**Bench air ring gauge for HSK 50 taper shanks, with setting master**

**Who needs it and why**
- Our gauging-station team builds stations for shops that grind HSK 50 tool holders. Operators check each holder by hand beside the grinder.
- This is the station's measuring head. Volume: 40 a year.

**What it must do**
- Read the shank's mean diameter at two depths, and show whether the flange lies flat.
- Cover at least 0.03 mm on diameter and repeat within 1 µm.
- Let the operator set zero by hand to 1 µm with a master, which belongs to the delivery.
- Never show a good part when air is missing or at the wrong pressure.

**Parts and handling**
- Shank to ISO 12164-1, HSK 50: 38.009 mm diameter 5 mm from the flange, taper 1:9.98, 25 mm long, flange 50 mm.
- Holders weigh 0.5 to 2 kg. With the hand's push, the gauge carries up to 70 N.
- A holder within the measuring range must lift out without sticking.

**Station interfaces**
- Air: 2 bar, filtered to 5 µm, through a hose of 6 mm bore. At most 80 l/min while measuring, and none when empty.
- The hose may be pulled sideways with 100 N.
- Signals: one M12 A-coded five-pole connector, with 24 V DC, at most 2.8 W, and three outputs within 0 to 10 V.
- It stands on the station's drip tray.

**Limits**
- 200 mm wide, 220 mm deep and 100 mm high, connectors included but without the master.
- 4 kg with the master.
- Holders arrive wet with coolant, which must stay off the electronics.
- The electronics can be changed without disturbing the gauging ring.

The designer's answer:

**1. What the shank fixes**

The taper measures 38.009 + 5/9.98 = 38.510 mm at the flange. The lightest holder brings 5 N and the heaviest, pushed home, 70 N. The other load is 100 N sideways on the air hose.

**2. The flange lands before the taper touches**

A bore that fits the taper would centre the holder best. But the half angle has a tangent of 0.05, and oily steel has a friction coefficient near 0.1, so the shank would lock and need an ejector. I make the bore 38.540 mm at the face, 0.03 larger. The taper would then touch only 0.03 × 9.98 = 0.3 mm below its seated place. The price is 0.015 mm of radial play, and a holder more than 0.03 mm oversize still jams, and must be pushed out from below with a rod through the drain.

**3. Four jets in each plane**

Two opposed jets read one diameter, so an oval shank would read according to how it is turned. Four jets at 90 degrees average two diameters, and sideways play opens one gap as it closes the other. Circuit A measures 5 mm below the face, at the standard's gauge plane, and B at 12.5 mm. Circuit C has three jets in the face.

- The bore jets have 0.8 mm holes and stand 0.035 mm back from the bore. With the play, the middle gap is 0.05 mm.
- Four jets then open 4 × π × 0.8 × 0.05 = 0.50 mm², as much as a 0.8 mm restrictor.
- The face jets stand 0.065 mm back: 3 × π × 0.8 × 0.065 = 0.49 mm².
- I estimate a span of 0.042 mm on diameter, still to be tested.

Each jet is ground to length against its own seat, so drilling depth does not decide the gap.

**4. A steel bush in an aluminium sleeve**

In a one-piece ring, joining four jets takes crossed drillings with plugged mouths. I turn three feed grooves round a bush instead and close them with a sleeve. O-rings part the circuits.

The bush is 16MnCr5, case-hardened 0.6 mm deep to 60 HRC and ground. The 1.2 mm wall between a face jet's seat and the bore hardens right through, as do the thinner lands beside the O-ring grooves, so I must still mask the grooves and seats from the carbon, and will inspect for cracks. The sleeve hangs under the top plate on four M4 screws, so 70 N in the middle puts 17.5 N on each. At the flange's edge, in line with a screw, it puts 17.5 + 70 × 25 / (2 × 39.25) = 40 N on that one. A 0.5 mm shim brings the face flush.

**5. Used air and coolant go down**

Air caught under the flange would float it: 0.1 bar over some 700 mm² is 7 N, more than a light holder weighs. Each jet therefore stands in a pocket with a way to a vent. The vents, the bore and their coolant drain through a tube of 24 mm bore and leave below the base plate, between 3 mm feet.

Sliding fits alone would let coolant creep into the box, through 0.02 mm round the sleeve, 0.03 mm round the start valve's spigot and 0.1 mm round the tube. An O-ring closes each: 70 × 1 mm under the top plate, 8 × 1 mm at the spigot's root and 25 × 1.5 mm above the tube's end, where the base plate presses the tube against it. The bush's three screws pass through the sleeve's floor close to the wet funnel, so I bed their heads in silicone.

**6. The holder turns on its own air**

A solenoid valve would need a part sensor and coil power, and the electronics already use the 2.8 W. A 1.97 mm pin stands 3 mm above the face instead, and the flange presses it down to open a poppet valve. Air flows before the flange lands.

Cracking the 3.3 mm seat takes 8.55 mm² × 0.2 N/mm² + 0.4 N of spring = 2.1 N, against 5 N from the lightest holder. The pin pushes at one side: if the far edge of the flange already rests on the face, 5 × 25 / 46.7 = 2.7 N of that reaches it, which is still enough. With the 1.3 mm neck in the 3.2 mm throat, 6.7 mm² stay open. The poppet can travel 3.5 mm, so the pin never carries the holder.

**7. Zero is set in air, by a bridge**

A single pressure reading would drift with the supply. In each circuit, one branch goes to the jets and its twin vents through a needle, and a differential sensor reads between them. The needle has a 1:20 cone on an M4 × 0.5 thread. One turn changes the opening by 0.072 mm², or 14 µm of diameter, so 1 µm takes 25 degrees. A 9 N spring takes up thread play and holds the setting.

**8. A dead gauge must not look like a good part**

A bridge without air is balanced and would read mid-scale. A fourth sensor watches the gallery. Outside 1.7 to 2.0 bar, a comparator pulls all three outputs below 1.1 V, under their working range of 1.5 to 8.5 V.

**9. A box from hollow section**

Milled from solid, the 172 × 140 mm housing would lose four fifths of its plan area as chips. I saw it from 6061 hollow section with 8 mm walls and close it with a 10 mm top plate and a 7.5 mm base plate. The window's 12 mm corner radii leave metal for the M4 corner threads. Uneven dowels let each plate go on one way only.

Off a flush rear edge, coolant would run down the wall and into the holes for knobs and trimmers. The top plate therefore runs 12 mm past the wall, 3 mm further than the knobs, and a groove in its underside makes the drops fall there. Bare metal faces would also let coolant through, so I spread oil-resistant silicone between top plate and housing.

**10. Hoses and the pull on the inlet**

The stainless nipple has 5.96 mm outside and 3.3 mm inside diameter where it enters its seat. The pull gives 100 N × 29.3 mm / 18.8 mm³ = 156 MPa, below the 205 MPa yield of annealed 303. About the pin's axis the moment is 100 × 67.8 = 6,780 N·mm. If friction gives way, the two M4 valve screws, 11.7 mm out, take 290 N each, or 33 MPa of shear.

Measuring hoses are 4 × 2.5 mm and the inner supply hose 6 × 4 mm. The signal lead makes a half loop of 11 mm radius, which lets its plug reach the open underside.

**Making, at 40 a year**

Nothing needs a mould or pattern, and everything but the housing comes from stock. Its 172 × 140 mm hollow section is not a common catalogue size, so its supply is still to be settled.

- Milled 6061, anodised: housing, plates, inlet block and manifold. The manifold's ways are straight drillings from five sides.
- Milled brass, nickel-plated: valve body, with its guide reamed for the pin.
- Turned: sleeve (6061), jets, needles and nipple (303), restrictors (brass), poppet and drain tube (acetal).
- Turned, hardened and ground: bush and O1 master. The master has a relief where taper meets collar, so both are ground in one holding.
- Start pin: sawn 420 rod, hardened and ground.
- Shim laser cut, springs coiled, and the FR4 board etched and soldered.
- Bought: sensors, fittings, hoses, M12 socket, O-rings, screws, dowels, feet and carbide pads for the master.

**Assembly and service**

1. Grind each jet to its seat and bond it into the bush.
2. Fit O-rings, screw the bush into the sleeve with silicone under the screw heads, and the sleeve with its shim and O-ring under the top plate.
3. Build the manifold with restrictors, sensors and board. Solder the sensors last, once they have found their places.
4. Put socket and top plate on the housing, both bedded in silicone.
5. Bring in the start valve from below, with the O-ring on its spigot, then the manifold. Add needles, lead and hoses.
6. Lay the drain's O-ring in the sleeve and close with drain tube and base plate.
7. Seat the master and set the zeros. Lift it on 0.2 mm shims, worth 0.02 mm of diameter, and set the span of A and B.

To change the electronics, take off the base plate, hoses, lead plug, needles and two manifold screws. The ring stays put; the zeros and the span of A and B are set again.

**Check against the brief**

- Two diameters and flange seating: met by the three circuits. The shims do not calibrate C's span; that takes thinner ones, and no setting shims are in the model yet.
- Range of 0.03 mm: to be tested; estimate 0.042 mm.
- Repeat within 1 µm: to be tested.
- Zero to 1 µm: met by the thread, at 25 degrees; holding it is to be tested. The knobs stand open at the rear and can be knocked, so they need a guard, which has still to be drawn.
- No false good part: met in the circuit without air, but not at every wrong pressure. From 2.0 to 1.7 bar the span shrinks by about a tenth, 1.5 µm at 0.015 mm from zero, so the window must be narrowed; thresholds to be tested.
- 70 N on the face: met, 40 N on the worst M4 screw, 5 MPa where even A2-70 yields at 450.
- Lifts out freely: met at nominal size within the range, since a shank 0.021 mm over the master keeps 0.009 mm of play. The bore's tolerance, still to be set, must stay below that.
- Air of 80 l/min: to be tested; estimate 65. None when empty: the poppet shuts, tightness to be tested.
- 100 N on the hose: met for the nipple, 156 MPa; missed for the box. Without the master it weighs about 28 N and nothing ties it down, so it slides on its feet first. The tray needs a stop at each corner of the box before release; the pull acts ahead of the front wall and would swing it round a single one. The foremost takes 100 × 177.5 / 140 = 127 N, and how it is fixed to the tray has still to be worked out. The model doesn't have these stops.
- 24 V, 2.8 W: not shown; the budget of 115 mA gives 2.76 W, so the draw must be measured. The M12 socket is as asked. Outputs work from 1.5 to 8.5 V, but amplifiers on 12 V can pass 10 V and need a clamp, which the model doesn't show.
- Size: met, 172 wide, 192.5 deep from nipple to socket, 86 high to the pin, of 200, 220 and 100.
- Mass: met by estimate, 3.5 of 4 kg.
- Coolant off the electronics: to be tested. The drain takes what enters the ring, O-rings and silicone seal the joints above the electronics, and the top plate's overhang keeps drips off the rear holes. Some drops fall on the M12 plug, which must be screwed tight. The base plate has no gasket, the front slot is open, and the rear holes are covered only from above. This head is for wet parts, not for spray. The start pin's guide is unsealed too, and blown clean only while a part is down. If coolant gets in, the pin needs a wiper, and base and slot need gaskets.
- Electronics changed without disturbing the ring: met.

design.py (build123d, millimetres) builds the pieces and their assembly, and ends with product, the parts list, where each made piece names the folder of its shop programs. Its other words: bodies: what moves as one, the first standing still; joins: how the copies of a body hold; joints: a tree, each at 0 in the pose drawn; after: joints that move first; holds_by: the pair that keeps a setting, or hand, or load; loose: taken away before the rest moves; stops: copies that meet at the end of a range; followers: pushed along until they touch; springs: their two ends; cables: drawn only; order: each copy with the way it comes from, and how far; show: about six seconds of the product at work; comes_out: pulls right out; part_of: the larger machine; carries: the load of its use; yearly: how many are made in a year; spec: the ratings, loads, sizes and flows of such a product; turn: leaves its place by turning. Part 1 of 2:

FILE: design.py
"""Bench air ring gauge for HSK 50 taper shanks, with its setting master.

It is the measuring head of a gauging station. The station's 5 um filter with oil separator, its precision regulator (2 bar) and its readout
stand outside. Air enters by the front nipple. The collar of a seated part presses the start pin down, which opens the valve.
Three pneumatic bridges then measure: A the upper mean diameter, B the lower one, C the seating of the collar.
A fourth sensor watches the air behind the valve, and all three outputs drop below their range unless it is right.
The seated master sets the zero. Lifted on 0.2 shims, it stands for 0.02 less diameter and sets the span of A and B.
"""
import math

from build123d import *


# ---- Holes and fits
DRILL_ANGLE = 118
LEAD_IN = 0.3  # chamfer at hole mouths and spigot ends
THREADS = {"M3": (3, 0.5, 2.5), "M4": (4, 0.7, 3.3), "M4x0.5": (4, 0.5, 3.5), "M5": (5, 0.8, 4.2),
           "G1/8": (9.73, 0.907, 8.8), "M16x1.5": (16, 1.5, 14.5)}  # major diameter, pitch, tap drill
M3_CLEAR, M3_CBORE, M3_CBORE_DEPTH = 3.4, 6, 3.2
M4_CLEAR, M4_CBORE, M4_CBORE_DEPTH = 4.5, 8, 4.2
M4_TAP_DEPTH = 8
DOWEL_D, DOWEL_L, DOWEL_IN = 3, 8, 4  # ISO 2338, pressed in by half its length
DOWEL_PRESS, DOWEL_PILOT, DOWEL_SLIP, DOWEL_DRILL_DEPTH = 2.98, 2.8, 3.1, 5.6
ROOT_R = 0.5  # in the grooves of hardened pieces
GLUE_GAP = 0.04  # on diameter

# ---- Box
WIDTH, DEPTH, HEIGHT = 172, 140, 80
TOP_T, BASE_T = 10, 7.5
HOUSING_H = HEIGHT - TOP_T - BASE_T
WALL, WINDOW_R = 8, 12
LIP_T, LIP_H = 1.2, 6.7  # the housing's side lips, which flank the base plate
BASE_W = WIDTH - 2 * LIP_T - 0.2
BASE_CHAMFER = 0.8
BEVEL_W, BEVEL_ANGLE, UPSTAND_T = 2.4, 30, 2.6  # the front wall rises past the top plate and ends in a bevel
TOP_FRONT = UPSTAND_T + 0.1 - DEPTH / 2
EAVES, DRIP_W, DRIP_DEPTH, DRIP_LIP = 12, 2, 1.5, 1  # the top plate runs past the rear knobs, and coolant drops off at its groove
SCREW_PITCH_X, SCREW_PITCH_Y = 155, 124
SLOT_W, SLOT_H, NOTCH_L = 11.5, 27, 20  # front slot, from the underside up, and its length in the base plate
RING_Y = -18
FOOT_D, FOOT_H, FOOT_PITCH_X, FOOT_PITCH_Y = 12, 3, 130, 104
CORNERS = [(i * SCREW_PITCH_X / 2, j * SCREW_PITCH_Y / 2) for i, j in ((-1, -1), (1, -1), (1, 1), (-1, 1))]
BOX_DOWELS = [(-(WIDTH - WALL) / 2 + 1, -40), ((WIDTH - WALL) / 2 - 1, 30)]  # uneven, so the plates go on one way only
BASE_Z = FOOT_H
HOUSING_Z = BASE_Z + BASE_T
TOP_Z = BASE_Z + HEIGHT

# ---- Master: ISO 12164-1 HSK 50, d2 = 38.009 at l2 = 5 from the collar, taper 1:9.98, l1 = 25, d1 = 50
GAUGE_D, GAUGE_L, TAPER, TAPER_L = 38.009, 5, 1 / 9.98, 25
TAPER_D = GAUGE_D + GAUGE_L * TAPER
COLLAR_D, COLLAR_T = 50, 15
HANDLE_D, HANDLE_L, HANDLE_FLAT = 20, 74, 0.55
HANDLE_FILLET, FLAT_L = 2, 70
RELIEF_W, RELIEF_D = 2, 37
MASTER_CHAMFER = 0.4
CENTRE_D, CENTRE_PILOT, CENTRE_DEPTH = 3.3, 1.6, 4  # 60 degree centres
PAD_D, PAD_L = 3, 3  # carbide wear pads stand on the floors of their seats and are ground in one plane with the collar
MASTER_X, MASTER_Y, MASTER_TURNS = -121.5, 15, (60, 40, 90)

# ---- Gauge bush; depths are from the ring's face
RING_D = 70
BORE_D = TAPER_D + 0.03  # HSK 50 gauge bore: the collar seats before the taper touches
FLANGE_D, FLANGE_T = RING_D - 0.1, 2.9
SEAT_D, BUSH_L = 60, 26  # bore of the sleeve, and length of the bush
BUSH_D = SEAT_D - 0.05
BUSH_LEAD = (0.4, 1)  # radial, axial
FEED_FLOOR_D = 57
FEED_GROOVES = {"A": (FLANGE_T, 7), "B": (11.5, 14.5), "C": (18.75, 21.25)}
FEED_LEVELS = {"A": 5.5, "B": 13, "C": 20}
SEAL_LEVELS, SEAL_W, SEAL_FLOOR_D = (9.3, 16.85, 23.1), 1.9, 57.6  # for O-rings 57 x 1.5
JET_LEVELS, JET_ANGLES = (5, 12.5), (45, 135, 225, 315)
JET_TILT = math.degrees(math.atan(TAPER / 2))  # square to the taper
POCKET_D, JET_SEAT_D = 3.4, 4
# Every jet stands on a flat shoulder of the bush, and its nose is ground to the length that leaves the recess
JET_BORE, JET_RECESS, JET_CHAMFER = 0.8, 0.035, 0.1
JET_NOSE_D, JET_NOSE_L, JET_L = 2, 5.5, 9
JET_THROAT_D, JET_THROAT_DEPTH = 1.6, 3.8
FACE_R, FACE_ANGLES, FACE_SEAT_D = 21.7, (90, 210, 330), 2.5
FACE_DUCT_D = 1.6
FACE_NOSE_D, FACE_NOSE_L, FACE_JET_L, FACE_JET_RECESS = 1.5, 3.5, 6, 0.065
FACE_SEAT_DEPTH = FACE_JET_L + FACE_JET_RECESS
FACE_BLEED_D, FACE_BLEED_TILT, FACE_VENT_ANGLES = 1.5, 35, (105, 225, 315)  # from each face pocket to a vent, or the collar would float
VENT_R, DUCT_D, VENT_DEPTH = 22.1, 3, 21.5  # drilled up into the jet pockets
PORT_R, PORT_ANGLES = 25.8, {"A": 180, "B": 150, "C": 30}
CROSS_D, DUCT_PAST = 2, 2.3  # cross holes, and how far a duct's tip passes them
BUSH_SCREW_R, BUSH_SCREW_ANGLES, BUSH_TAP_DEPTH = 25.5, (70, 200, 340), 6  # clear of the start valve
BUSH_DOWEL_ANGLE = 0
PIN_ANGLE, PIN_HOLE_D = 270, 2.3
PIN_HOLE_L, PIN_WAY_DEPTH = 14, 14

# ---- Sleeve, shim and drain tube; depths are from the ring's face
SLEEVE_TOP, SLEEVE_L, SLEEVE_D = 3, 36, RING_D - 0.04
SHIM_T, SHIM_BORE = 0.5, 72.2  # with a recess in the top plate, the bore holds the O-ring 70 x 1
MOUNT_D, MOUNT_T, MOUNT_R = 86, 6, 39.25  # the sleeve's flange and its screws
MOUNT_ANGLES, MOUNT_DOWEL_ANGLE, MOUNT_TAP_DEPTH = (45, 135, 225, 315), 0, 6.6
MOUNT_TOP = TOP_T + SHIM_T
REBATE_D, REBATE_DEPTH, SEAT_LEAD = 65, 1.05, (0.5, 1.5)  # for the O-ring 62 x 1.5, and the lead-in for the others
FUNNEL_D, FUNNEL_DEPTH = 44.6, 2.5  # gathers the exhaust
PORT_SEAL_D, FACE_SEAL_DEPTH, PORT_TAP_DEPTH = 5.2, 0.75, 5
DRAIN_D, DRAIN_BORE, DRAIN_SOCKET, DRAIN_PLAY, DRAIN_SEAL_DEPTH = 28, 24, 2.5, 0.2, 1.15  # for the O-ring 25 x 1.5 above the tube
SLEEVE_Z = TOP_Z - SLEEVE_L
DRAIN_L = SLEEVE_Z - HOUSING_Z + 2 * DRAIN_SOCKET - DRAIN_SEAL_DEPTH

# ---- Start valve, about the axis of its pin
VALVE_Y = RING_Y - FACE_R
TONGUE_W, BLOCK_H, BLOCK_PROUD, BLOCK_Z = 9.5, 16, 8.5, 11.5
TONGUE_L = VALVE_Y + DEPTH / 2 + BLOCK_PROUD
VALVE_W, VALVE_FRONT, VALVE_BACK, VALVE_R = 27, 14, 7, 3.5
VALVE_Z = BLOCK_Z + BLOCK_H
VALVE_H = SLEEVE_Z - VALVE_Z
VALVE_SCREWS, VALVE_CBORE_DEPTH, VALVE_TAP_DEPTH = [(-8, -8.5), (8, -8.5)], 6.5, 7.1  # hold the valve under the sleeve
BLOCK_SCREWS, BLOCK_CBORE_DEPTH, BLOCK_TAP_DEPTH = [(-9.5, 3), (9.5, 3)], 4, 5  # hold block and body together
BLOCK_DOWEL = (0, -10)
INLET_Z, INLET_D, INLET_DEPTH = 4.4, 4.8, 38
CHAMBER_D, CHAMBER_DEPTH, SPRING_SEAT_D, SPRING_SEAT_DEPTH = 8, 14.2, 5.3, 14.9
LOWER_SPIGOT_D, LOWER_SPIGOT_L, LOWER_SPIGOT_PLAY = 11, 3, 0.15
UPPER_SPIGOT_D, UPPER_SPIGOT_L, UPPER_SPIGOT_PLAY = 8, 8.5, 0.06  # it stands above the funnel's floor, out of the coolant
UPPER_SEAL_D = 10.2  # for the O-ring 8 x 1 at its root
THROAT_D, THROAT_SEAT_D, THROAT_DEPTH = 3.2, 3.3, 18  # 2 bar on this seat and the spring ask 2.1 N of the pin; the master weighs 6.1 N
OUTLET_Z, OUTLET_D, OUTLET_DEPTH, G18_TAP_DEPTH = 11.5, 4, 15, 7
GUIDE_D = 2  # reamed H7, with no seal to drag: it lies behind the seat, and its leak of 0.4 l/min while open blows it clean
PIN_D, PIN_PROUD, PIN_STROKE = GUIDE_D - 0.03, 3, 3.5
PIN_NECK_D, PIN_NECK_L, PIN_NECK_RAMP = 1.3, 17, 0.6  # leaves 6.7 mm2 of the throat open
PIN_KNURL_L = 3  # a straight knurl at its lower end bites into the poppet
POPPET_D, POPPET_TIP_D, POPPET_HEAD, POPPET_TAIL_D = 6, 2.5, 2.1, 3.9
POPPET_BORE, POPPET_BORE_DEPTH = 1.9, 5
SEAT_Z = VALVE_Z - LOWER_SPIGOT_L
SPRING_Z = VALVE_Z - SPRING_SEAT_DEPTH
POPPET_TIP = (THROAT_SEAT_D - POPPET_TIP_D) / 2
POPPET_L = SEAT_Z - SPRING_Z - PIN_STROKE  # from the seat down; its tail is the lower stop
PIN_Z = SEAT_Z + POPPET_TIP - POPPET_BORE_DEPTH
PIN_L = TOP_Z + PIN_PROUD - PIN_Z
SPRING_D, SPRING_WIRE, SPRING_COILS, SPRING_FREE = 5, 0.3, 14, 18
SPRING_L = SEAT_Z - POPPET_HEAD - SPRING_Z
NIPPLE_D, NIPPLE_L, BARB_D, BARB_L, BARB_BACK, NIPPLE_TIP_D = 6.2, 30, 6.7, 5.5, 0.5, 5.2  # for hose of 6 mm bore
NIPPLE_SEAT_D, NIPPLE_SPIGOT_L = 6, 10  # it stands on the floor of its seat, bonded and sealed with retaining compound
NIPPLE_BORE, NIPPLE_CENTRE_D = 3.3, 3.9

# ---- Manifold; its origin is on the top face, in the middle of the row of chambers
MANIFOLD_L, MANIFOLD_H, MANIFOLD_FRONT, MANIFOLD_BACK = 86, 32, 8.5, 18
MANIFOLD_X, MANIFOLD_Y, MANIFOLD_Z = -23, DEPTH / 2 - WALL - MANIFOLD_BACK, 54
BRIDGE_X, MONITOR_X, SENSOR_PORTS = {"A": -9, "B": 9, "C": 27}, -27, 8  # the monitor reads the gallery against the room
SENSOR_X = [*BRIDGE_X.values(), MONITOR_X]
MEASURING_X = [x - SENSOR_PORTS / 2 for x in BRIDGE_X.values()]
REFERENCE_X = [x + SENSOR_PORTS / 2 for x in BRIDGE_X.values()]
AMBIENT_X, GALLERY_TAP_X = MONITOR_X - SENSOR_PORTS / 2, MONITOR_X + SENSOR_PORTS / 2
WELL_X = [*MEASURING_X, *REFERENCE_X, AMBIENT_X, GALLERY_TAP_X]
WELL_D, WELL_DEPTH, BRANCH_DEPTH, BRANCH_L = 4.6, 15, 8.5, 9.3  # the eight chambers and their ports
GALLERY_Y, GALLERY_DEPTH, GALLERY_L, GALLERY_TAP_D = -1, 25, 70, 2.5
NEEDLE_TAP_DEPTH, NEEDLE_ROOM_DEPTH, NEEDLE_SEAT_D = 9.5, 14, 2
BLEED_D, BLEED_Y, EXHAUST_D = 3, 6.5, 10  # the reference vents blow down, away from the board and out through the base plate
MANIFOLD_SCREWS, MANIFOLD_DOWELS = [(-38, -18.5), (38, -18.5)], [(-22, -27), (22, -27)]  # x, z
RESTRICTOR_BORE, RESTRICTOR_THROAT_D, RESTRICTOR_THROAT_DEPTH = 0.8, 1.5, 3
RESTRICTOR_HEAD_D, RESTRICTOR_HEAD_H, RESTRICTOR_L, RESTRICTOR_RELIEF = 4.2, 3, 4.5, (2.3, 1.1)
DRIVE_SLOT_W, DRIVE_SLOT_DEPTH = 1, 1
KNOB_D, KNOB_H = 10, 6  # knurled; it stands out of the rear wall
NEEDLE_SHANK_L, NEEDLE_THREAD_L, NEEDLE_NECK_D, NEEDLE_NECK_L = 17.5, 12, 2.4, 1.5
NEEDLE_TIP_D, NEEDLE_TAPER, NEEDLE_CONE_L = 1.7, 1 / 20, 8  # a turn opens 0.072 mm2, which is 14 um of diameter, or 25 degrees a um
NEEDLE_CONE_D = NEEDLE_TIP_D + NEEDLE_TAPER * NEEDLE_CONE_L
NEEDLE_L = NEEDLE_SHANK_L + NEEDLE_NECK_L + NEEDLE_CONE_L
NEEDLE_SPRING_D, NEEDLE_SPRING_WIRE, NEEDLE_SPRING_COILS, NEEDLE_SPRING_FREE, NEEDLE_SPRING_L = 6.7, 0.7, 6, 16.5, 11
NEEDLE_ACCESS_D, TRIMMER_ACCESS_D = 11, 4

# ---- Board, sensors and socket; the board's origin lies above the manifold's
BOARD_X, BOARD_Y, BOARD_T, BOARD_R = (-43, 61), (-19.5, 17.3), 1.6, 2
BOARD_SCREWS, BOARD_HOLE_D, BOARD_TAP_DEPTH = [(x, y) for x in (-39, 39) for y in (-4.5, 13.3)], 3.2, 8
SENSOR_L, SENSOR_W, SENSOR_H = 14, 9, 6
SPACER_D, SPACER_H = 6, 7  # taller than the sensors, so that the board does not clamp them
SENSOR_SPIGOT_D, SENSOR_SPIGOT_L, SENSOR_SEAL_DEPTH, SENSOR_SEAL_W = 4.5, 4.5, 2.6, 1.3
SENSOR_PINS, SENSOR_PIN_D, SENSOR_PIN_L, SENSOR_PAD_HOLE = [(k - 1.5) * 2.54 for k in range(4)], 0.6, 3.8, 1
TRIMMER_Y, TRIMMER_SCREW_Z = 13, 2
HEADER_X, HEADER_Y, HEADER_PINS, HEADER_PAD_HOLE = 54, 2, [(k - 2) * 2 for k in range(5)], 0.75  # JST PH
SOCKET_X, SOCKET_Z = 56, 52
LEAD_R = 11  # bends of the lead from board to socket
BOARD_Z = MANIFOLD_Z + SPACER_H

# ---- Push-in fittings and hoses
FITTING_M5 = dict(thread="M5", thread_l=3.5, af=8, length=15, hose=4, bore=2.5, grip=11, seal=5)
FITTING_G18 = dict(thread="G1/8", thread_l=5.5, af=13, length=17, hose=6, bore=4, grip=13, seal=10)
ELBOW_RISE, ELBOW_ARM = 9.5, 16.5
HOSE_R, HOSE_LOW_Z, SUPPLY_R, SUPPLY_X = 12, 16, 18, 60

UP = (Align.CENTER, Align.CENTER, Align.MIN)
DOWN = (Align.CENTER, Align.CENTER, Align.MAX)


def polar(radius, angle, z=0):
    return (radius * math.cos(math.radians(angle)), radius * math.sin(math.radians(angle)), z)


def facing(point, normal):
    """A place on a face; holes made there run against its normal."""
    return Plane(origin=point, z_dir=normal).location


def below(points, z):
    """Places on an underside."""
    return [facing((p[0], p[1], z), (0, 0, -1)) for p in points]


def point_length(d):
    return d / 2 / math.tan(math.radians(DRILL_ANGLE / 2))


def tap_drill_depth(thread, depth):
    """To the drill's tip, with room for the tap's lead."""
    _, pitch, core = THREADS[thread]
    return round(depth + 1.5 * pitch + point_length(core) + 0.15, 1)


def taper_radius(z):
    return TAPER_D / 2 - z * TAPER / 2


def bore_radius(depth):
    return BORE_D / 2 - depth * TAPER / 2


def jet_place(level, angle):
    """The middle of a bore jet's nose; z points away from the bore."""
    outward = Vector(polar(math.cos(math.radians(JET_TILT)), angle, -math.sin(math.radians(JET_TILT))))
    return facing(Vector(polar(bore_radius(level), angle, -level)) + outward * JET_RECESS, outward)


def face_bleed(jet_angle, vent_angle):
    """The slanted hole from the mouth of a face pocket to the axis of its vent: its start and its whole run."""
    start = Vector(polar(FACE_R, jet_angle))
    across = Vector(polar(VENT_R, vent_angle)) - start
    return start, across - Vector(0, 0, across.length / math.tan(math.radians(FACE_BLEED_TILT)))


def flat_hole(d, depth, lead_in=0):
    Cylinder(d / 2, depth, align=DOWN, mode=Mode.SUBTRACT)
    if lead_in:
        Cone(d / 2, d / 2 + lead_in, lead_in, align=DOWN, mode=Mode.SUBTRACT)


def drilled_hole(d, depth, lead_in=0):
    """A blind hole; its depth runs to the drill's tip."""
    flat_hole(d, depth - point_length(d), lead_in)
    with Locations((0, 0, -depth)):
        Cone(0, d / 2, point_length(d), align=UP, mode=Mode.SUBTRACT)


def tapped_hole(thread, depth, drill_depth=None):
    major, _, core = THREADS[thread]
    flat_hole(major, depth, LEAD_IN)
    drilled_hole(core, drill_depth or tap_drill_depth(thread, depth))


def dowel_seat(pilot_depth=DOWEL_DRILL_DEPTH):
    flat_hole(DOWEL_PRESS, DOWEL_IN, LEAD_IN)
    drilled_hole(DOWEL_PILOT, pilot_depth)


def centre_cone(d):
    """The 60 degree seat of a lathe centre."""
    Cone(0, d / 2, d / 2 / math.tan(math.radians(30)), align=DOWN, mode=Mode.SUBTRACT)


def half_section(points):
    """The sketch of a turned piece, from its corners as (radius, z)."""
    with BuildSketch(Plane.XZ) as section:
        with BuildLine():
            Polyline(*points, close=True)
        make_face()
    return section.sketch


def hexagon(across_flats, plane=Plane.XY):
    with BuildSketch(plane) as sketch:
        RegularPolygon(across_flats / 2, 6, major_radius=False)
    return sketch.sketch


# Hole patterns about the ring's axis
MOUNT_SCREWS = [polar(MOUNT_R, a) for a in MOUNT_ANGLES]
MOUNT_DOWEL = polar(MOUNT_R, MOUNT_DOWEL_ANGLE)
BUSH_SCREWS = [polar(BUSH_SCREW_R, a) for a in BUSH_SCREW_ANGLES]
BUSH_DOWEL = polar(BUSH_SCREW_R, BUSH_DOWEL_ANGLE)
PORTS = {circuit: polar(PORT_R, a) for circuit, a in PORT_ANGLES.items()}
VENTS = [polar(VENT_R, a) for a in sorted({*JET_ANGLES, *FACE_VENT_ANGLES})]
FACE_JETS = [polar(FACE_R, a) for a in FACE_ANGLES]
FACE_BLEEDS = [face_bleed(*angles) for angles in zip(FACE_ANGLES, FACE_VENT_ANGLES)]
PIN_AT = polar(FACE_R, PIN_ANGLE)
SLEEVE_VALVE_SCREWS = [(x, y - FACE_R) for x, y in VALVE_SCREWS]
PADS = [polar(FACE_R, 120 * k) for k in range(3)]
# Cross holes in the bush: angle, level, and the radius that the drill's tip reaches
CROSS_HOLES = [(PORT_ANGLES[c], FEED_LEVELS[c], PORT_R) for c in PORT_ANGLES] + [(a, FEED_LEVELS["C"], FACE_R - 1.2) for a in FACE_ANGLES]
EXHAUSTS = [(MANIFOLD_X + x, MANIFOLD_Y + BLEED_Y) for x in REFERENCE_X]
# Holes in the housing's rear wall, as x and height above the base plate
REAR_NEEDLES = [(MANIFOLD_X + x, MANIFOLD_Z - BRANCH_DEPTH - HOUSING_Z) for x in REFERENCE_X]
REAR_TRIMMERS = [(MANIFOLD_X + x, BOARD_Z + BOARD_T + TRIMMER_SCREW_Z - HOUSING_Z) for x in BRIDGE_X.values()]
REAR_SCREWS = [(MANIFOLD_X + x, MANIFOLD_Z + z - HOUSING_Z) for x, z in MANIFOLD_SCREWS]
REAR_DOWELS = [(MANIFOLD_X + x, MANIFOLD_Z + z - HOUSING_Z) for x, z in MANIFOLD_DOWELS]
REAR_SOCKET = (SOCKET_X, SOCKET_Z - HOUSING_Z)


def make_housing():
    """Origin: the middle of the face that stands on the base plate."""
    def on_rear(points):
        return [facing((x, DEPTH / 2, z), (0, 1, 0)) for x, z in points]

    with BuildPart() as housing:
        with BuildSketch():
            Rectangle(WIDTH, DEPTH)
            RectangleRounded(WIDTH - 2 * WALL, DEPTH - 2 * WALL, WINDOW_R, mode=Mode.SUBTRACT)
        extrude(amount=HOUSING_H)
        with GridLocations(WIDTH - LIP_T, 0, 2, 1):
            Box(LIP_T, DEPTH, LIP_H, align=DOWN)
        with BuildSketch(Plane.YZ):
            with Locations((-DEPTH / 2, HOUSING_H)):
                Polygon((0, 0), (UPSTAND_T, 0), (UPSTAND_T, TOP_T), (BEVEL_W, TOP_T),
                        (0, TOP_T - BEVEL_W * math.tan(math.radians(BEVEL_ANGLE))), align=None)
        extrude(amount=WIDTH / 2, both=True)
        with Locations((0, -(DEPTH - WALL) / 2)):
            Box(SLOT_W, WALL, SLOT_H - BASE_T, align=UP, mode=Mode.SUBTRACT)
        with Locations(*[(x, y, HOUSING_H) for x, y in CORNERS], *below(CORNERS, 0)):
            tapped_hole("M4", M4_TAP_DEPTH)
        with Locations(*[(x, y, HOUSING_H) for x, y in BOX_DOWELS]):
            dowel_seat()
        with Locations(*below(BOX_DOWELS, 0)):
            drilled_hole(DOWEL_SLIP, DOWEL_DRILL_DEPTH, LEAD_IN)
        with Locations(*on_rear(REAR_NEEDLES)):
            flat_hole(NEEDLE_ACCESS_D, WALL, LEAD_IN)
        with Locations(*on_rear(REAR_TRIMMERS)):
            flat_hole(TRIMMER_ACCESS_D, WALL, LEAD_IN)
        with Locations(*on_rear(REAR_SCREWS)):
            CounterBoreHole(M4_CLEAR / 2, M4_CBORE / 2, M4_CBORE_DEPTH, WALL)
        with Locations(*on_rear(REAR_DOWELS)):
            flat_hole(DOWEL_SLIP, WALL, LEAD_IN)
        with Locations(*on_rear([REAR_SOCKET])):
            flat_hole(THREADS["M16x1.5"][0], WALL, LEAD_IN)
    return housing.part


def make_top_plate():
    """Origin: in the top face, above the middle of the box."""
    with BuildPart() as plate:
        with Locations((0, TOP_FRONT)):
            Box(WIDTH, DEPTH / 2 + EAVES - TOP_FRONT, TOP_T, align=(Align.CENTER, Align.MIN, Align.MAX))
        with Locations((0, DEPTH / 2 + EAVES - DRIP_LIP, -TOP_T)):
            Box(WIDTH, DRIP_W, DRIP_DEPTH, align=(Align.CENTER, Align.MAX, Align.MIN), mode=Mode.SUBTRACT)
        with Locations(*CORNERS):
            CounterBoreHole(M4_CLEAR / 2, M4_CBORE / 2, M4_CBORE_DEPTH)
        with Locations(*below(BOX_DOWELS, -TOP_T)):
            drilled_hole(DOWEL_SLIP, DOWEL_DRILL_DEPTH, LEAD_IN)
        with Locations((0, RING_Y)):
            with Locations(*below([(0, 0)], -TOP_T)):
                flat_hole(RING_D, TOP_T)
                flat_hole(SHIM_BORE, FACE_SEAL_DEPTH - SHIM_T)
            with Locations(*below(MOUNT_SCREWS, -TOP_T)):
                tapped_hole("M4", MOUNT_TAP_DEPTH)
            with Locations(*below([MOUNT_DOWEL], -TOP_T)):
                dowel_seat()
    return plate.part


def make_base_plate():
    """Origin: the middle of the underside."""
    with BuildPart() as plate:
        Box(BASE_W, DEPTH, BASE_T, align=UP)
        chamfer(plate.edges().group_by(Axis.Z)[-1], BASE_CHAMFER)
        with BuildSketch():
            with Locations((0, -DEPTH / 2)):
                SlotOverall(2 * NOTCH_L, SLOT_W, rotation=90)
        extrude(amount=BASE_T, mode=Mode.SUBTRACT)
        with Locations(*below(CORNERS, 0)):
            CounterBoreHole(M4_CLEAR / 2, M4_CBORE / 2, M4_CBORE_DEPTH)
        with Locations(*[(x, y, BASE_T) for x, y in BOX_DOWELS]):
            dowel_seat()
        with Locations((0, RING_Y, BASE_T)):  # outlet of the drain tube
            flat_hole(DRAIN_D, DRAIN_SOCKET, LEAD_IN)
            flat_hole(DRAIN_BORE, BASE_T)
        with Locations(*[(x, y, BASE_T) for x, y in EXHAUSTS]):
            flat_hole(EXHAUST_D, BASE_T, LEAD_IN)
    return plate.part


def make_gauge_bush():
    """Origin: the middle of the gauging face."""
    def ring_groove(top, bottom, floor_d):
        with BuildSketch(Plane.XZ) as groove:
            with Locations((floor_d / 2, -top)):
                Rectangle((SEAT_D - floor_d) / 2, bottom - top, align=(Align.MIN, Align.MAX))
            fillet(groove.vertices().group_by(Axis.X)[0], ROOT_R)
        return groove.sketch

    with BuildPart() as bush:
        revolve(half_section([
            (bore_radius(LEAD_IN), -LEAD_IN), (BORE_D / 2 + LEAD_IN, 0), (FLANGE_D / 2 - LEAD_IN, 0), (FLANGE_D / 2, -LEAD_IN),
            (FLANGE_D / 2, -FLANGE_T), (BUSH_D / 2, -FLANGE_T), (BUSH_D / 2, BUSH_LEAD[1] - BUSH_L),
            (BUSH_D / 2 - BUSH_LEAD[0], -BUSH_L), (bore_radius(BUSH_L), -BUSH_L)]), Axis.Z)
        for top, bottom in FEED_GROOVES.values():
            revolve(ring_groove(top, bottom, FEED_FLOOR_D), Axis.Z, mode=Mode.SUBTRACT)
        for level in SEAL_LEVELS:
            revolve(ring_groove(level - SEAL_W / 2, level + SEAL_W / 2, SEAL_FLOOR_D), Axis.Z, mode=Mode.SUBTRACT)
        # Each bore jet is bonded against the floor of its seat, and its nose stands free in a vented pocket
        seat = half_section([(0, -1), (POCKET_D / 2, -1), (POCKET_D / 2, JET_NOSE_L), (JET_SEAT_D / 2, JET_NOSE_L), (JET_SEAT_D / 2, 12), (0, 12)])
        for place in [jet_place(level, angle) for level in JET_LEVELS for angle in JET_ANGLES]:
            revolve(place * seat, place.z_axis, mode=Mode.SUBTRACT)
        with Locations(*FACE_JETS):
            flat_hole(FACE_SEAT_D, FACE_SEAT_DEPTH)
            drilled_hole(FACE_DUCT_D, FEED_LEVELS["C"])
        for start, run in FACE_BLEEDS:
            with Locations(facing(start, -run)):
                drilled_hole(FACE_BLEED_D, run.length)
        with Locations(PIN_AT):
            flat_hole(PIN_HOLE_D, PIN_HOLE_L)
        with Locations(*below([PIN_AT], -BUSH_L)):
            drilled_hole(DUCT_D, PIN_WAY_DEPTH, LEAD_IN)
        with Locations(*below(VENTS, -BUSH_L)):
            drilled_hole(DUCT_D, VENT_DEPTH)
        for circuit, port in PORTS.items():
            with Locations(*below([port], -BUSH_L)):
                drilled_hole(DUCT_D, BUSH_L - FEED_LEVELS[circuit] + DUCT_PAST)
        for angle, level, tip_r in CROSS_HOLES:
            with Locations(facing(polar(SEAT_D / 2, angle, -level), polar(1, angle))):
                drilled_hole(CROSS_D, SEAT_D / 2 - tip_r)
        with Locations(*below(BUSH_SCREWS, -BUSH_L)):
            tapped_hole("M3", BUSH_TAP_DEPTH)
        with Locations(*below([BUSH_DOWEL], -BUSH_L)):
            drilled_hole(DOWEL_SLIP, DOWEL_DRILL_DEPTH, LEAD_IN)
    return bush.part


def make_bore_jet():
    """Origin: the middle of the nose."""
    body_r = (JET_SEAT_D - GLUE_GAP) / 2
    with BuildPart() as jet:
        revolve(half_section([(0, 0), (JET_NOSE_D / 2, 0), (JET_NOSE_D / 2, JET_NOSE_L), (body_r - JET_CHAMFER, JET_NOSE_L),
                              (body_r, JET_NOSE_L + JET_CHAMFER), (body_r, JET_L), (0, JET_L)]), Axis.Z)
        with Locations((0, 0, JET_L)):
            drilled_hole(JET_THROAT_D, JET_THROAT_DEPTH)
            flat_hole(JET_BORE, JET_L)
    return jet.part


def make_face_jet():
    """It stands on the floor of its seat, whose mouth is the pocket round its nose. Origin: the middle of the nose."""
    with BuildPart() as jet:
        with Locations((0, 0, -FACE_NOSE_L)):
            Cylinder((FACE_SEAT_D - GLUE_GAP) / 2, FACE_JET_L - FACE_NOSE_L, align=DOWN)
        chamfer(jet.edges().sort_by(Axis.Z)[0], 2 * JET_CHAMFER)
        Cylinder(FACE_NOSE_D / 2, FACE_NOSE_L, align=DOWN)
        flat_hole(JET_BORE, FACE_JET_L)
    return jet.part


def make_sleeve():
    """Closes the bush's feed grooves and carries it. Origin: the middle of the ring's face"""
    r, floor, rebate = SLEEVE_D / 2, -BUSH_L, -SLEEVE_TOP - REBATE_DEPTH
    with BuildPart() as sleeve:
        revolve(half_section([
            (REBATE_D / 2, -SLEEVE_TOP), (r - LEAD_IN, -SLEEVE_TOP), (r, -SLEEVE_TOP - LEAD_IN), (r, -MOUNT_TOP),
            (MOUNT_D / 2, -MOUNT_TOP), (MOUNT_D / 2, -MOUNT_TOP - MOUNT_T), (r, -MOUNT_TOP - MOUNT_T), (r, -SLEEVE_L),
            (DRAIN_BORE / 2, -SLEEVE_L), (DRAIN_BORE / 2, floor - FUNNEL_DEPTH), (FUNNEL_D / 2, floor - FUNNEL_DEPTH),
            (FUNNEL_D / 2, floor), (SEAT_D / 2, floor), (SEAT_D / 2, rebate - SEAT_LEAD[1]),
            (SEAT_D / 2 + SEAT_LEAD[0], rebate), (REBATE_D / 2, rebate)]), Axis.Z)
        with Locations(*[(x, y, -MOUNT_TOP) for x, y, _ in MOUNT_SCREWS]):
            flat_hole(M4_CLEAR, MOUNT_T)
        with Locations((*MOUNT_DOWEL[:2], -MOUNT_TOP)):
            flat_hole(DOWEL_SLIP, MOUNT_T)
        with Locations(*[(x, y, floor) for x, y, _ in PORTS.values()]):
            flat_hole(PORT_SEAL_D, FACE_SEAL_DEPTH)
            flat_hole(DUCT_D, SLEEVE_L - BUSH_L)
        with Locations((*BUSH_DOWEL[:2], floor)):
            dowel_seat(SLEEVE_L)
        with Locations(*below([(0, 0)], -SLEEVE_L)):
            flat_hole(DRAIN_D, DRAIN_SOCKET, LEAD_IN)
        with Locations(*below(PORTS.values(), -SLEEVE_L)):
            tapped_hole("M5", PORT_TAP_DEPTH)
        with Locations(*below(BUSH_SCREWS, -SLEEVE_L)):
            CounterBoreHole(M3_CLEAR / 2, M3_CBORE / 2, M3_CBORE_DEPTH, SLEEVE_L - BUSH_L)
        with Locations(*below(SLEEVE_VALVE_SCREWS, -SLEEVE_L)):
            tapped_hole("M4", VALVE_TAP_DEPTH)
        with Locations(*below([PIN_AT], -SLEEVE_L)):
            flat_hole(UPPER_SEAL_D, FACE_SEAL_DEPTH)
            flat_hole(UPPER_SPIGOT_D, SLEEVE_L - BUSH_L)
    return sleeve.part


def make_height_shim():
    """Sets the ring's face flush with the top plate"""
    with BuildPart() as shim:
        with BuildSketch():
            Circle(MOUNT_D / 2)
            Circle(SHIM_BORE / 2, mode=Mode.SUBTRACT)
            with Locations(*MOUNT_SCREWS):
                Circle(M4_CLEAR / 2, mode=Mode.SUBTRACT)
            with Locations(MOUNT_DOWEL):
                Circle(M3_CLEAR / 2, mode=Mode.SUBTRACT)
        extrude(amount=SHIM_T)
    return shim.part


def make_drain_tube():
    """Leads exhaust and coolant out through the base plate"""
    with BuildPart() as tube:
        Cylinder((DRAIN_D - DRAIN_PLAY) / 2, DRAIN_L, align=UP)
        chamfer(tube.edges().filter_by(GeomType.CIRCLE), LEAD_IN)
        Hole(DRAIN_BORE / 2)
    return tube.part


def make_inlet_block():
    """Origin: on the pin's axis, in the underside. Its tongue stands in the front slot."""
    with BuildPart() as block:
        with BuildSketch() as plan:
            with Locations((0, VALVE_BACK)):
                Rectangle(VALVE_W, VALVE_BACK + VALVE_FRONT, align=(Align.CENTER, Align.MAX))
            Rectangle(TONGUE_W, TONGUE_L, align=(Align.CENTER, Align.MAX))
            fillet([v for v in plan.vertices() if abs(v.Y + VALVE_FRONT) < 0.01 and abs(v.X) < TONGUE_W], VALVE_R)
        extrude(amount=BLOCK_H)
        with Locations((0, 0, BLOCK_H)):
            flat_hole(LOWER_SPIGOT_D, LOWER_SPIGOT_L + FACE_SEAL_DEPTH, LEAD_IN)
            flat_hole(CHAMBER_D, CHAMBER_DEPTH)
            flat_hole(SPRING_SEAT_D, SPRING_SEAT_DEPTH)
        with Locations(*below(VALVE_SCREWS, 0)):
            CounterBoreHole(M4_CLEAR / 2, M4_CBORE / 2, VALVE_CBORE_DEPTH)
        with Locations(*below(BLOCK_SCREWS, 0)):
            CounterBoreHole(M3_CLEAR / 2, M3_CBORE / 2, BLOCK_CBORE_DEPTH)
        with Locations((*BLOCK_DOWEL, BLOCK_H)):
            dowel_seat()
        with Locations(facing((0, -TONGUE_L, INLET_Z), (0, -1, 0))):
            flat_hole(NIPPLE_SEAT_D, NIPPLE_SPIGOT_L, LEAD_IN)
            drilled_hole(INLET_D, INLET_DEPTH)
    return block.part


def make_valve_body():
    """Seat, outlet and stem guide of the start valve. Origin: on the pin's axis, in the lower joint face"""
    with BuildPart() as body:
        with BuildSketch():
            with Locations((0, VALVE_BACK)):
                Rectangle(VALVE_W, VALVE_BACK + VALVE_FRONT, align=(Align.CENTER, Align.MAX))
        extrude(amount=VALVE_H)
        Cylinder((LOWER_SPIGOT_D - LOWER_SPIGOT_PLAY) / 2, LOWER_SPIGOT_L, align=DOWN)
        with Locations((0, 0, VALVE_H)):
            Cylinder((UPPER_SPIGOT_D - UPPER_SPIGOT_PLAY) / 2, UPPER_SPIGOT_L, align=UP)
        ends = body.edges().filter_by(GeomType.CIRCLE).sort_by(Axis.Z)
        chamfer([ends[0], ends[-1]], LEAD_IN)
        with Locations(*below([(0, 0)], -LOWER_SPIGOT_L)):
            drilled_hole(THROAT_D, THROAT_DEPTH, (THROAT_SEAT_D - THROAT_D) / 2)
        with Locations((0, 0, VALVE_H + UPPER_SPIGOT_L)):
            flat_hole(GUIDE_D, VALVE_H)
        with Locations(*VALVE_SCREWS):
            Hole(M4_CLEAR / 2)
        with Locations(*below(BLOCK_SCREWS, 0)):
            tapped_hole("M3", BLOCK_TAP_DEPTH)
        with Locations(*below([BLOCK_DOWEL], 0)):
            drilled_hole(DOWEL_SLIP, DOWEL_DRILL_DEPTH, LEAD_IN)
        with Locations(facing((VALVE_W / 2, 0, OUTLET_Z), (1, 0, 0))):
            tapped_hole("G1/8", G18_TAP_DEPTH)
            drilled_hole(OUTLET_D, OUTLET_DEPTH)
    return body.part


def make_poppet():
    """Its 90 degree cone shuts the valve. Origin: level with the mouth of the seat"""
    rim = (THROAT_SEAT_D - POPPET_D) / 2
    with BuildPart() as poppet:
        revolve(half_section([
            (0, POPPET_TIP), (POPPET_TIP_D / 2, POPPET_TIP), (POPPET_D / 2, rim), (POPPET_D / 2, -POPPET_HEAD),
            (POPPET_TAIL_D / 2, -POPPET_HEAD), (POPPET_TAIL_D / 2, LEAD_IN - POPPET_L),
            (POPPET_TAIL_D / 2 - LEAD_IN, -POPPET_L), (0, -POPPET_L)]), Axis.Z)
        with Locations((0, 0, POPPET_TIP)):
            flat_hole(POPPET_BORE, POPPET_BORE_DEPTH)
    return poppet.part


def pin_neck():
    """The corners of the start pin's neck, which begins where the pin leaves the poppet."""
    low, high = POPPET_BORE_DEPTH, POPPET_BORE_DEPTH + PIN_NECK_L
    return [(PIN_D / 2, low), (PIN_NECK_D / 2, low + PIN_NECK_RAMP), (PIN_NECK_D / 2, high - PIN_NECK_RAMP), (PIN_D / 2, high)]


def make_start_pin():
    with BuildPart() as pin:
        Cylinder(PIN_D / 2, PIN_L, align=UP)
        chamfer(pin.edges().filter_by(GeomType.CIRCLE), LEAD_IN)
        revolve(half_section(pin_neck()), Axis.Z, mode=Mode.SUBTRACT)
    return pin.part


def coil_spring(d, wire, length):
    with BuildPart() as spring:
        Cylinder(d / 2, length, align=UP)
        Hole(d / 2 - wire)
    return spring.part


def make_valve_spring():
    """Lifts the poppet onto its seat with 0.4 N, over twenty times the weight of pin and poppet"""
    return coil_spring(SPRING_D, SPRING_WIRE, SPRING_L)


def make_needle_spring():
    """Holds a needle on the outer flank of its thread with 9 N, the way the air pushes it too, and keeps it set by friction"""
    return coil_spring(NEEDLE_SPRING_D, NEEDLE_SPRING_WIRE, NEEDLE_SPRING_L)


def make_hose_nipple():
    """Origin: on its axis, level with the mouth of its seat."""
    r, spigot_r = NIPPLE_D / 2, (NIPPLE_SEAT_D - GLUE_GAP) / 2
    first, second = NIPPLE_L - BARB_L, NIPPLE_L - 2 * BARB_L
    with BuildPart() as nipple:
        revolve(half_section([
            (0, -NIPPLE_SPIGOT_L), (spigot_r - LEAD_IN, -NIPPLE_SPIGOT_L), (spigot_r, LEAD_IN - NIPPLE_SPIGOT_L), (spigot_r, -LEAD_IN), (r, 0),
            (r, second - BARB_BACK), (BARB_D / 2, second), (r, first - BARB_BACK), (BARB_D / 2, first),
            (NIPPLE_TIP_D / 2, NIPPLE_L), (0, NIPPLE_L)]), Axis.Z)
        Hole(NIPPLE_BORE / 2)
        with Locations((0, 0, NIPPLE_L)):
            centre_cone(NIPPLE_CENTRE_D)
    return nipple.part


def make_manifold():
    """Three pneumatic bridges: the gallery feeds six chambers, each through a restrictor. Two more serve the monitor"""
    with BuildPart() as manifold:
        with Locations((0, -MANIFOLD_FRONT)):
            Box(MANIFOLD_L, MANIFOLD_FRONT + MANIFOLD_BACK, MANIFOLD_H, align=(Align.CENTER, Align.MIN, Align.MAX))
        with Locations(facing((MANIFOLD_L / 2, GALLERY_Y, -GALLERY_DEPTH), (1, 0, 0))):
            tapped_hole("G1/8", G18_TAP_DEPTH, GALLERY_L)
        with Locations(*[(x, 0) for x in WELL_X]):
            flat_hole(WELL_D, WELL_DEPTH, LEAD_IN)
        with Locations(*[(x, 0) for x in MEASURING_X + REFERENCE_X]):
            flat_hole(THREADS["M3"][0], GALLERY_DEPTH)
        with Locations((GALLERY_TAP_X, 0)):
            flat_hole(GALLERY_TAP_D, GALLERY_DEPTH)
        with Locations(facing((AMBIENT_X, -MANIFOLD_FRONT, -BRANCH_DEPTH), (0, -1, 0))):
            flat_hole(BLEED_D, MANIFOLD_FRONT)
        with Locations(*[facing((x, -MANIFOLD_FRONT, -BRANCH_DEPTH), (0, -1, 0)) for x in MEASURING_X]):
            tapped_hole("M5", PORT_TAP_DEPTH, BRANCH_L)
        with Locations(*[facing((x, MANIFOLD_BACK, -BRANCH_DEPTH), (0, 1, 0)) for x in REFERENCE_X]):
            tapped_hole("M4x0.5", NEEDLE_TAP_DEPTH, NEEDLE_ROOM_DEPTH)
            flat_hole(NEEDLE_SEAT_D, MANIFOLD_BACK)
        with Locations(*below([(x, BLEED_Y) for x in REFERENCE_X], -MANIFOLD_H)):
            drilled_hole(BLEED_D, MANIFOLD_H - BRANCH_DEPTH)
        with Locations(*[facing((x, MANIFOLD_BACK, z), (0, 1, 0)) for x, z in MANIFOLD_SCREWS]):
            tapped_hole("M4", M4_TAP_DEPTH)
        with Locations(*[facing((x, MANIFOLD_BACK, z), (0, 1, 0)) for x, z in MANIFOLD_DOWELS]):
            dowel_seat()
        with Locations(*BOARD_SCREWS):
            tapped_hole("M3", BOARD_TAP_DEPTH)
    return manifold.part


def make_restrictor():
    """Origin: under its head"""
    r, (relief_d, relief_l) = THREADS["M3"][0] / 2, RESTRICTOR_RELIEF
    with BuildPart() as restrictor:
        revolve(half_section([
            (0, RESTRICTOR_HEAD_H), (RESTRICTOR_HEAD_D / 2, RESTRICTOR_HEAD_H), (RESTRICTOR_HEAD_D / 2, 0), (relief_d / 2, 0),
            (relief_d / 2, -relief_l), (r, -relief_l), (r, LEAD_IN - RESTRICTOR_L), (r - LEAD_IN, -RESTRICTOR_L),
            (0, -RESTRICTOR_L)]), Axis.Z)
        Hole(RESTRICTOR_BORE / 2)
        with Locations((0, 0, RESTRICTOR_HEAD_H)):
            drilled_hole(RESTRICTOR_THROAT_D, RESTRICTOR_THROAT_DEPTH)
            Box(2 * RESTRICTOR_HEAD_D, DRIVE_SLOT_W, DRIVE_SLOT_DEPTH, align=DOWN, mode=Mode.SUBTRACT)
    return restrictor.part


def make_zero_needle():
    """Throttles a reference vent. Origin: under its knob"""
    r, neck_r = THREADS["M4x0.5"][0] / 2, NEEDLE_NECK_D / 2
    with BuildPart() as needle:
        Cylinder(KNOB_D / 2, KNOB_H, align=UP)
        chamfer(needle.edges().filter_by(GeomType.CIRCLE), LEAD_IN)
        revolve(half_section([
            (0, 0), (r, 0), (r, r - neck_r - NEEDLE_SHANK_L), (neck_r, -NEEDLE_SHANK_L), (neck_r, LEAD_IN - NEEDLE_SHANK_L - NEEDLE_NECK_L),
            (NEEDLE_CONE_D / 2, NEEDLE_CONE_L - NEEDLE_L), (NEEDLE_TIP_D / 2, -NEEDLE_L), (0, -NEEDLE_L)]), Axis.Z)
        with Locations((0, 0, KNOB_H)):
            Box(2 * KNOB_D, DRIVE_SLOT_W, DRIVE_SLOT_DEPTH, align=DOWN, mode=Mode.SUBTRACT)
    return needle.part


def make_amplifier_board():
    """Bridge supply, four instrumentation amplifiers and the air monitor's comparator"""
    with BuildPart() as board:
        with BuildSketch():
            with Locations((BOARD_X[0], BOARD_Y[0])):
                RectangleRounded(BOARD_X[1] - BOARD_X[0], BOARD_Y[1] - BOARD_Y[0], BOARD_R, align=Align.MIN)
        extrude(amount=BOARD_T)
        with Locations(*BOARD_SCREWS):
            Hole(BOARD_HOLE_D / 2)
        with Locations(*[(x + pin, 0) for x in SENSOR_X for pin in SENSOR_PINS]):
            Hole(SENSOR_PAD_HOLE / 2)
        with Locations(*[(HEADER_X, HEADER_Y + pin) for pin in HEADER_PINS]):
            Hole(HEADER_PAD_HOLE / 2)
    return board.part


def make_master():
    """Origin: the middle of the collar's seating face; the taper points along z."""
    c, end = MASTER_CHAMFER, -COLLAR_T - HANDLE_L
    with BuildPart() as master:
        revolve(half_section([
            (0, TAPER_L), (taper_radius(TAPER_L) - c, TAPER_L), (taper_radius(TAPER_L - c), TAPER_L - c), (taper_radius(RELIEF_W), RELIEF_W),
            (RELIEF_D / 2, RELIEF_W), (RELIEF_D / 2, 0), (COLLAR_D / 2 - c, 0), (COLLAR_D / 2, -c), (COLLAR_D / 2, c - COLLAR_T),
            (COLLAR_D / 2 - c, -COLLAR_T), (HANDLE_D / 2, -COLLAR_T), (HANDLE_D / 2, end + c), (HANDLE_D / 2 - c, end), (0, end)]), Axis.Z)
        root = master.edges().filter_by(GeomType.CIRCLE).filter_by_position(Axis.Z, -COLLAR_T, -COLLAR_T).sort_by(SortBy.RADIUS)[0]
        fillet(root, HANDLE_FILLET)
        fillet([e for e in master.edges().filter_by(GeomType.CIRCLE) if abs(e.radius - RELIEF_D / 2) < 0.01], ROOT_R)
        with Locations((0, HANDLE_D / 2 - HANDLE_FLAT, end)):
            Box(HANDLE_D, HANDLE_FILLET, FLAT_L, align=(Align.CENTER, Align.MIN, Align.MIN), mode=Mode.SUBTRACT)
        with Locations((0, 0, TAPER_L), *below([(0, 0)], end)):
            drilled_hole(CENTRE_PILOT, CENTRE_DEPTH)
            centre_cone(CENTRE_D)
        with Locations(*PADS):
            flat_hole(PAD_D, PAD_L)
    return master.part


# ---- Bought parts

def cap_screw(d, length):
    """ISO 4762."""
    head_d, key = {3: (5.5, 2.5), 4: (7, 3)}[d]
    with BuildPart() as screw:
        Cylinder(head_d / 2, d, align=UP)
        Cylinder(d / 2, length, align=DOWN)
        ends = screw.edges().filter_by(GeomType.CIRCLE).sort_by(Axis.Z)
        chamfer([ends[0], ends[-1]], d / 10)
        extrude(hexagon(key, Plane.XY.offset(d)), amount=-0.55 * d, mode=Mode.SUBTRACT)
    return screw.part


def o_ring(bore, cord):
    with BuildPart() as ring:
        Torus((bore + cord) / 2, cord / 2)
    return ring.part


def make_dowel():
    with BuildPart() as dowel:
        Cylinder(DOWEL_D / 2, DOWEL_L, align=UP)
        chamfer(dowel.edges().filter_by(GeomType.CIRCLE), LEAD_IN)
    return dowel.part


def make_foot():
    with BuildPart() as foot:
        Cone(FOOT_D / 2 - 1, FOOT_D / 2, FOOT_H, align=DOWN)
    return foot.part


def make_spacer():
    with BuildPart() as spacer:
        Cylinder(SPACER_D / 2, SPACER_H, align=UP)
        Hole(BOARD_HOLE_D / 2)
    return spacer.part


def make_carbide_pad():
    with BuildPart() as pad:
        Cylinder((PAD_D - GLUE_GAP) / 2, PAD_L, align=DOWN)
    return pad.part


def sealed_stud(thread, length, seal):
    """A fitting's thread, and round its root the groove of its captive O-ring."""
    Cylinder(seal / 2 + 1.2, FACE_SEAL_DEPTH, align=UP, mode=Mode.SUBTRACT)
    with Locations((0, 0, FACE_SEAL_DEPTH)):
        Cylinder(THREADS[thread][0] / 2, length + FACE_SEAL_DEPTH, align=DOWN)


def straight_fitting(thread, thread_l, af, length, hose, bore, grip, seal):
    """Origin: the middle of the sealing face."""
    with BuildPart() as fitting:
        extrude(hexagon(af), amount=length / 2)
        Cylinder(af / 2 - 0.2, length - 2, align=UP)
        Cylinder(hose / 2 + 0.8, length, align=UP)
        sealed_stud(thread, thread_l, seal)
        with Locations((0, 0, length)):
            Cylinder(hose / 2 + 1.8, 1, align=DOWN)
            flat_hole(hose, grip)
        Hole(bore / 2)
    return fitting.part


def elbow_fitting(thread, thread_l, af, length, hose, bore, grip, seal):
    """Origin: the middle of the sealing face; its mouth looks along x."""
    with BuildPart() as elbow:
        extrude(hexagon(af), amount=4)
        sealed_stud(thread, thread_l, seal)
        with Locations((0, 0, 4)):
            Box(af, af + 0.4, ELBOW_RISE + 0.2, align=UP)
        with Locations(facing((0, 0, ELBOW_RISE), (1, 0, 0))):
            Cylinder(af / 2 - 0.2, ELBOW_ARM - 2, align=UP)
            Cylinder(hose / 2 + 0.8, ELBOW_ARM, align=UP)
        with Locations(facing((ELBOW_ARM, 0, ELBOW_RISE), (1, 0, 0))):
            Cylinder(hose / 2 + 1.8, 1, align=DOWN)
            flat_hole(hose, grip)
            flat_hole(bore, ELBOW_ARM)
        with Locations((0, 0, ELBOW_RISE + bore / 2 + 0.3)):
            flat_hole(bore + 0.3, ELBOW_RISE + thread_l + bore)
    return elbow.part


def hose(corners, radius, fitting):
    """Polyurethane tube along its corners, from the first one as its origin."""
    with BuildPart() as tube:
        with BuildLine() as route:
            FilletPolyline(*[Vector(p) - Vector(corners[0]) for p in corners], radius=radius)
        with BuildSketch(Plane(origin=(0, 0, 0), z_dir=Vector(corners[1]) - Vector(corners[0]))):
            Circle(fitting["hose"] / 2)
            Circle(fitting["bore"] / 2, mode=Mode.SUBTRACT)
        sweep(path=route.wire())
    return tube.part


def make_pressure_sensor():
    """Origin: the face that lies on the manifold. A diaphragm parts its two ports."""
    with BuildPart() as sensor:
        Box(SENSOR_L, SENSOR_W, SENSOR_H, align=UP)
        with GridLocations(SENSOR_PORTS, 0, 2, 1):
            Cylinder(SENSOR_SPIGOT_D / 2, SENSOR_SPIGOT_L, align=DOWN)
            with Locations((0, 0, -SENSOR_SEAL_DEPTH)):
                Cylinder(SENSOR_SPIGOT_D / 2, SENSOR_SEAL_W, mode=Mode.SUBTRACT)
                Cylinder(1.5, SENSOR_SEAL_W)
            Cylinder(0.6, 2 * SENSOR_SPIGOT_L, mode=Mode.SUBTRACT)
        with Locations(*[(x, 0, SENSOR_H) for x in SENSOR_PINS]):
            Cylinder(SENSOR_PIN_D / 2, SENSOR_PIN_L, align=UP)
    return sensor.part

def make_board_header():
    """JST S5B-PH-K; its keyed mouth looks along x."""
    with BuildPart() as header:
        with Locations((2.45, 0)):
            Box(7.6, 11.9, 4.8, align=UP)
        with Locations((3.75, 0, 0.6)):
            Box(5, 10.8, 3.6, align=UP, mode=Mode.SUBTRACT)
            Box(5, 4, 4.2, align=UP, mode=Mode.SUBTRACT)
        with Locations(*[(0, y) for y in HEADER_PINS]):
            Cylinder(0.25, BOARD_T + 1.8, align=DOWN)
    return header.part


def make_lead_plug():
    """JST PHR-5, with the header's origin."""
    with BuildPart() as plug:
        with Locations((4.75, 0, 0.6)):
            Box(7, 10.84, 3.6, align=UP)
            Box(7, 4, 4.2, align=UP)
    return plug.part


def make_signal_socket():
    """IEC 61076-2-101 M12, A-coded, five pins; it screws into an M16 x 1.5 hole."""
    with BuildPart() as socket:
        Cylinder(THREADS["M16x1.5"][0] / 2, WALL, align=DOWN)
        extrude(hexagon(19), amount=3)
        Cylinder(6, 14, align=UP)
        with Locations((0, 0, 14)):
            flat_hole(8.4, 9)
        with Locations((0, 0, 5)):
            with Locations((0, 0), *[polar(2.5, 45 + 90 * k) for k in range(4)]):
                Cylinder(0.5, 6, align=UP)
            with Locations((0, 4.2)):
                Cylinder(0.7, 9, align=UP)
    return socket.part


# ---- Places
RING = Location((0, RING_Y, TOP_Z))
MANIFOLD = Location((MANIFOLD_X, MANIFOLD_Y, MANIFOLD_Z))
BOARD_TOP = Location((MANIFOLD_X, MANIFOLD_Y, BOARD_Z + BOARD_T))
HEADER = BOARD_TOP * Location((HEADER_X, HEADER_Y))
JET_PLACES = [RING * jet_place(level, angle) for level in JET_LEVELS for angle in JET_ANGLES]
NEEDLE_PLACES = [MANIFOLD * facing((x, MANIFOLD_BACK, -BRANCH_DEPTH), (0, 1, 0)) for x in REFERENCE_X]
PORT_PLACES = [RING * place for place in below(PORTS.values(), -SLEEVE_L)]
ELBOW_PLACES = [MANIFOLD * Plane((x, -MANIFOLD_FRONT, -BRANCH_DEPTH), x_dir=(0, 0, -1), z_dir=(0, -1, 0)).location for x in MEASURING_X]
VALVE_OUTLET = Vector(VALVE_W / 2, VALVE_Y, VALVE_Z + OUTLET_Z)
GALLERY_INLET = Vector(MANIFOLD_X + MANIFOLD_L / 2, MANIFOLD_Y + GALLERY_Y, MANIFOLD_Z - GALLERY_DEPTH)


def measuring_route(circuit):
    """A U from a port of the ring to the elbow of its bridge; both ends push in from below."""
    x, y, _ = PORTS[circuit]
    start = Vector(x, RING_Y + y, SLEEVE_Z - FITTING_M5["length"] + FITTING_M5["grip"])
    end = (ELBOW_PLACES["ABC".index(circuit)] * Location((ELBOW_ARM - FITTING_M5["grip"], 0, ELBOW_RISE))).position
    return [start, Vector(start.X, start.Y, HOSE_LOW_Z), Vector(end.X, end.Y, HOSE_LOW_Z), end]


def supply_route():
    start, end = (port + Vector(FITTING_G18["length"] - FITTING_G18["grip"], 0, 0) for port in (VALVE_OUTLET, GALLERY_INLET))
    return [start, Vector(SUPPLY_X, start.Y, start.Z), Vector(SUPPLY_X, end.Y, end.Z), end]


MASTER_AXIS = Location((0, 0, 0), MASTER_TURNS).z_axis.direction
MASTER_Z = (COLLAR_T + HANDLE_L - MASTER_CHAMFER) * MASTER_AXIS.Z + HANDLE_D / 2 * math.sqrt(1 - MASTER_AXIS.Z ** 2)
MASTER = Location((MASTER_X, MASTER_Y, MASTER_Z), MASTER_TURNS)
CARRY, PLUMB, LIFT = RING.position - MASTER.position, Vector(0, 0, -1), 60
SWING_AXIS = (PLUMB - MASTER_AXIS).cross(CARRY).normalized()
if SWING_AXIS.dot(MASTER_AXIS.cross(PLUMB)) < 0:
    SWING_AXIS = -SWING_AXIS
SWING = SWING_AXIS.cross(MASTER_AXIS).get_angle(SWING_AXIS.cross(PLUMB))
SWING_AT = MASTER.position + CARRY / 2 + SWING_AXIS.cross(CARRY) / (2 * math.tan(math.radians(SWING / 2)))

if __name__ == "__main__":
    m3x12, m3x16, m4x10, m4x12, m4x35 = cap_screw(3, 12), cap_screw(3, 16), cap_screw(4, 10), cap_screw(4, 12), cap_screw(4, 35)
    bush_seal, small_seal, dowel, foot, spacer = o_ring(57, 1.5), o_ring(3, 1), make_dowel(), make_foot(), make_spacer()
    bore_jet, face_jet, restrictor, needle, needle_spring = make_bore_jet(), make_face_jet(), make_restrictor(), make_zero_needle(), make_needle_spring()
    ring_fitting, supply_fitting, elbow = straight_fitting(**FITTING_M5), straight_fitting(**FITTING_G18), elbow_fitting(**FITTING_M5)
    sensor, pad, m5_seal, g18_seal = make_pressure_sensor(), make_carbide_pad(), o_ring(FITTING_M5["seal"], 1), o_ring(FITTING_G18["seal"], 1)
    in_groove = Location((0, 0, FACE_SEAL_DEPTH / 2))
    assembly = Compound(children=[
        Location((0, 0, HOUSING_Z)) * make_housing(),  # Housing-1
        Location((0, 0, TOP_Z)) * make_top_plate(),  # Top plate-1
        Location((0, 0, BASE_Z)) * make_base_plate(),  # Base plate-1
        *[Location((x, y, TOP_Z - M4_CBORE_DEPTH)) * m4x12 for x, y in CORNERS],  # Corner screw
        *[place * m4x10 for place in below(CORNERS, BASE_Z + M4_CBORE_DEPTH)],  # Base screw
        *[Location((x, y, z - DOWEL_IN)) * dowel for z in (HOUSING_Z + HOUSING_H, HOUSING_Z) for x, y in BOX_DOWELS],  # Plate dowel
        *[place * Location((0, 0, BASE_Z)) * foot for place in GridLocations(FOOT_PITCH_X, FOOT_PITCH_Y, 2, 2)],  # Foot
        RING * make_gauge_bush(),  # Gauge bush-1
        *[place * bore_jet for place in JET_PLACES],  # Bore jet
        *[RING * Location((x, y, -FACE_JET_RECESS)) * face_jet for x, y, _ in FACE_JETS],  # Face jet
        *[RING * Location((0, 0, -level)) * bush_seal for level in SEAL_LEVELS],  # Bush O-ring
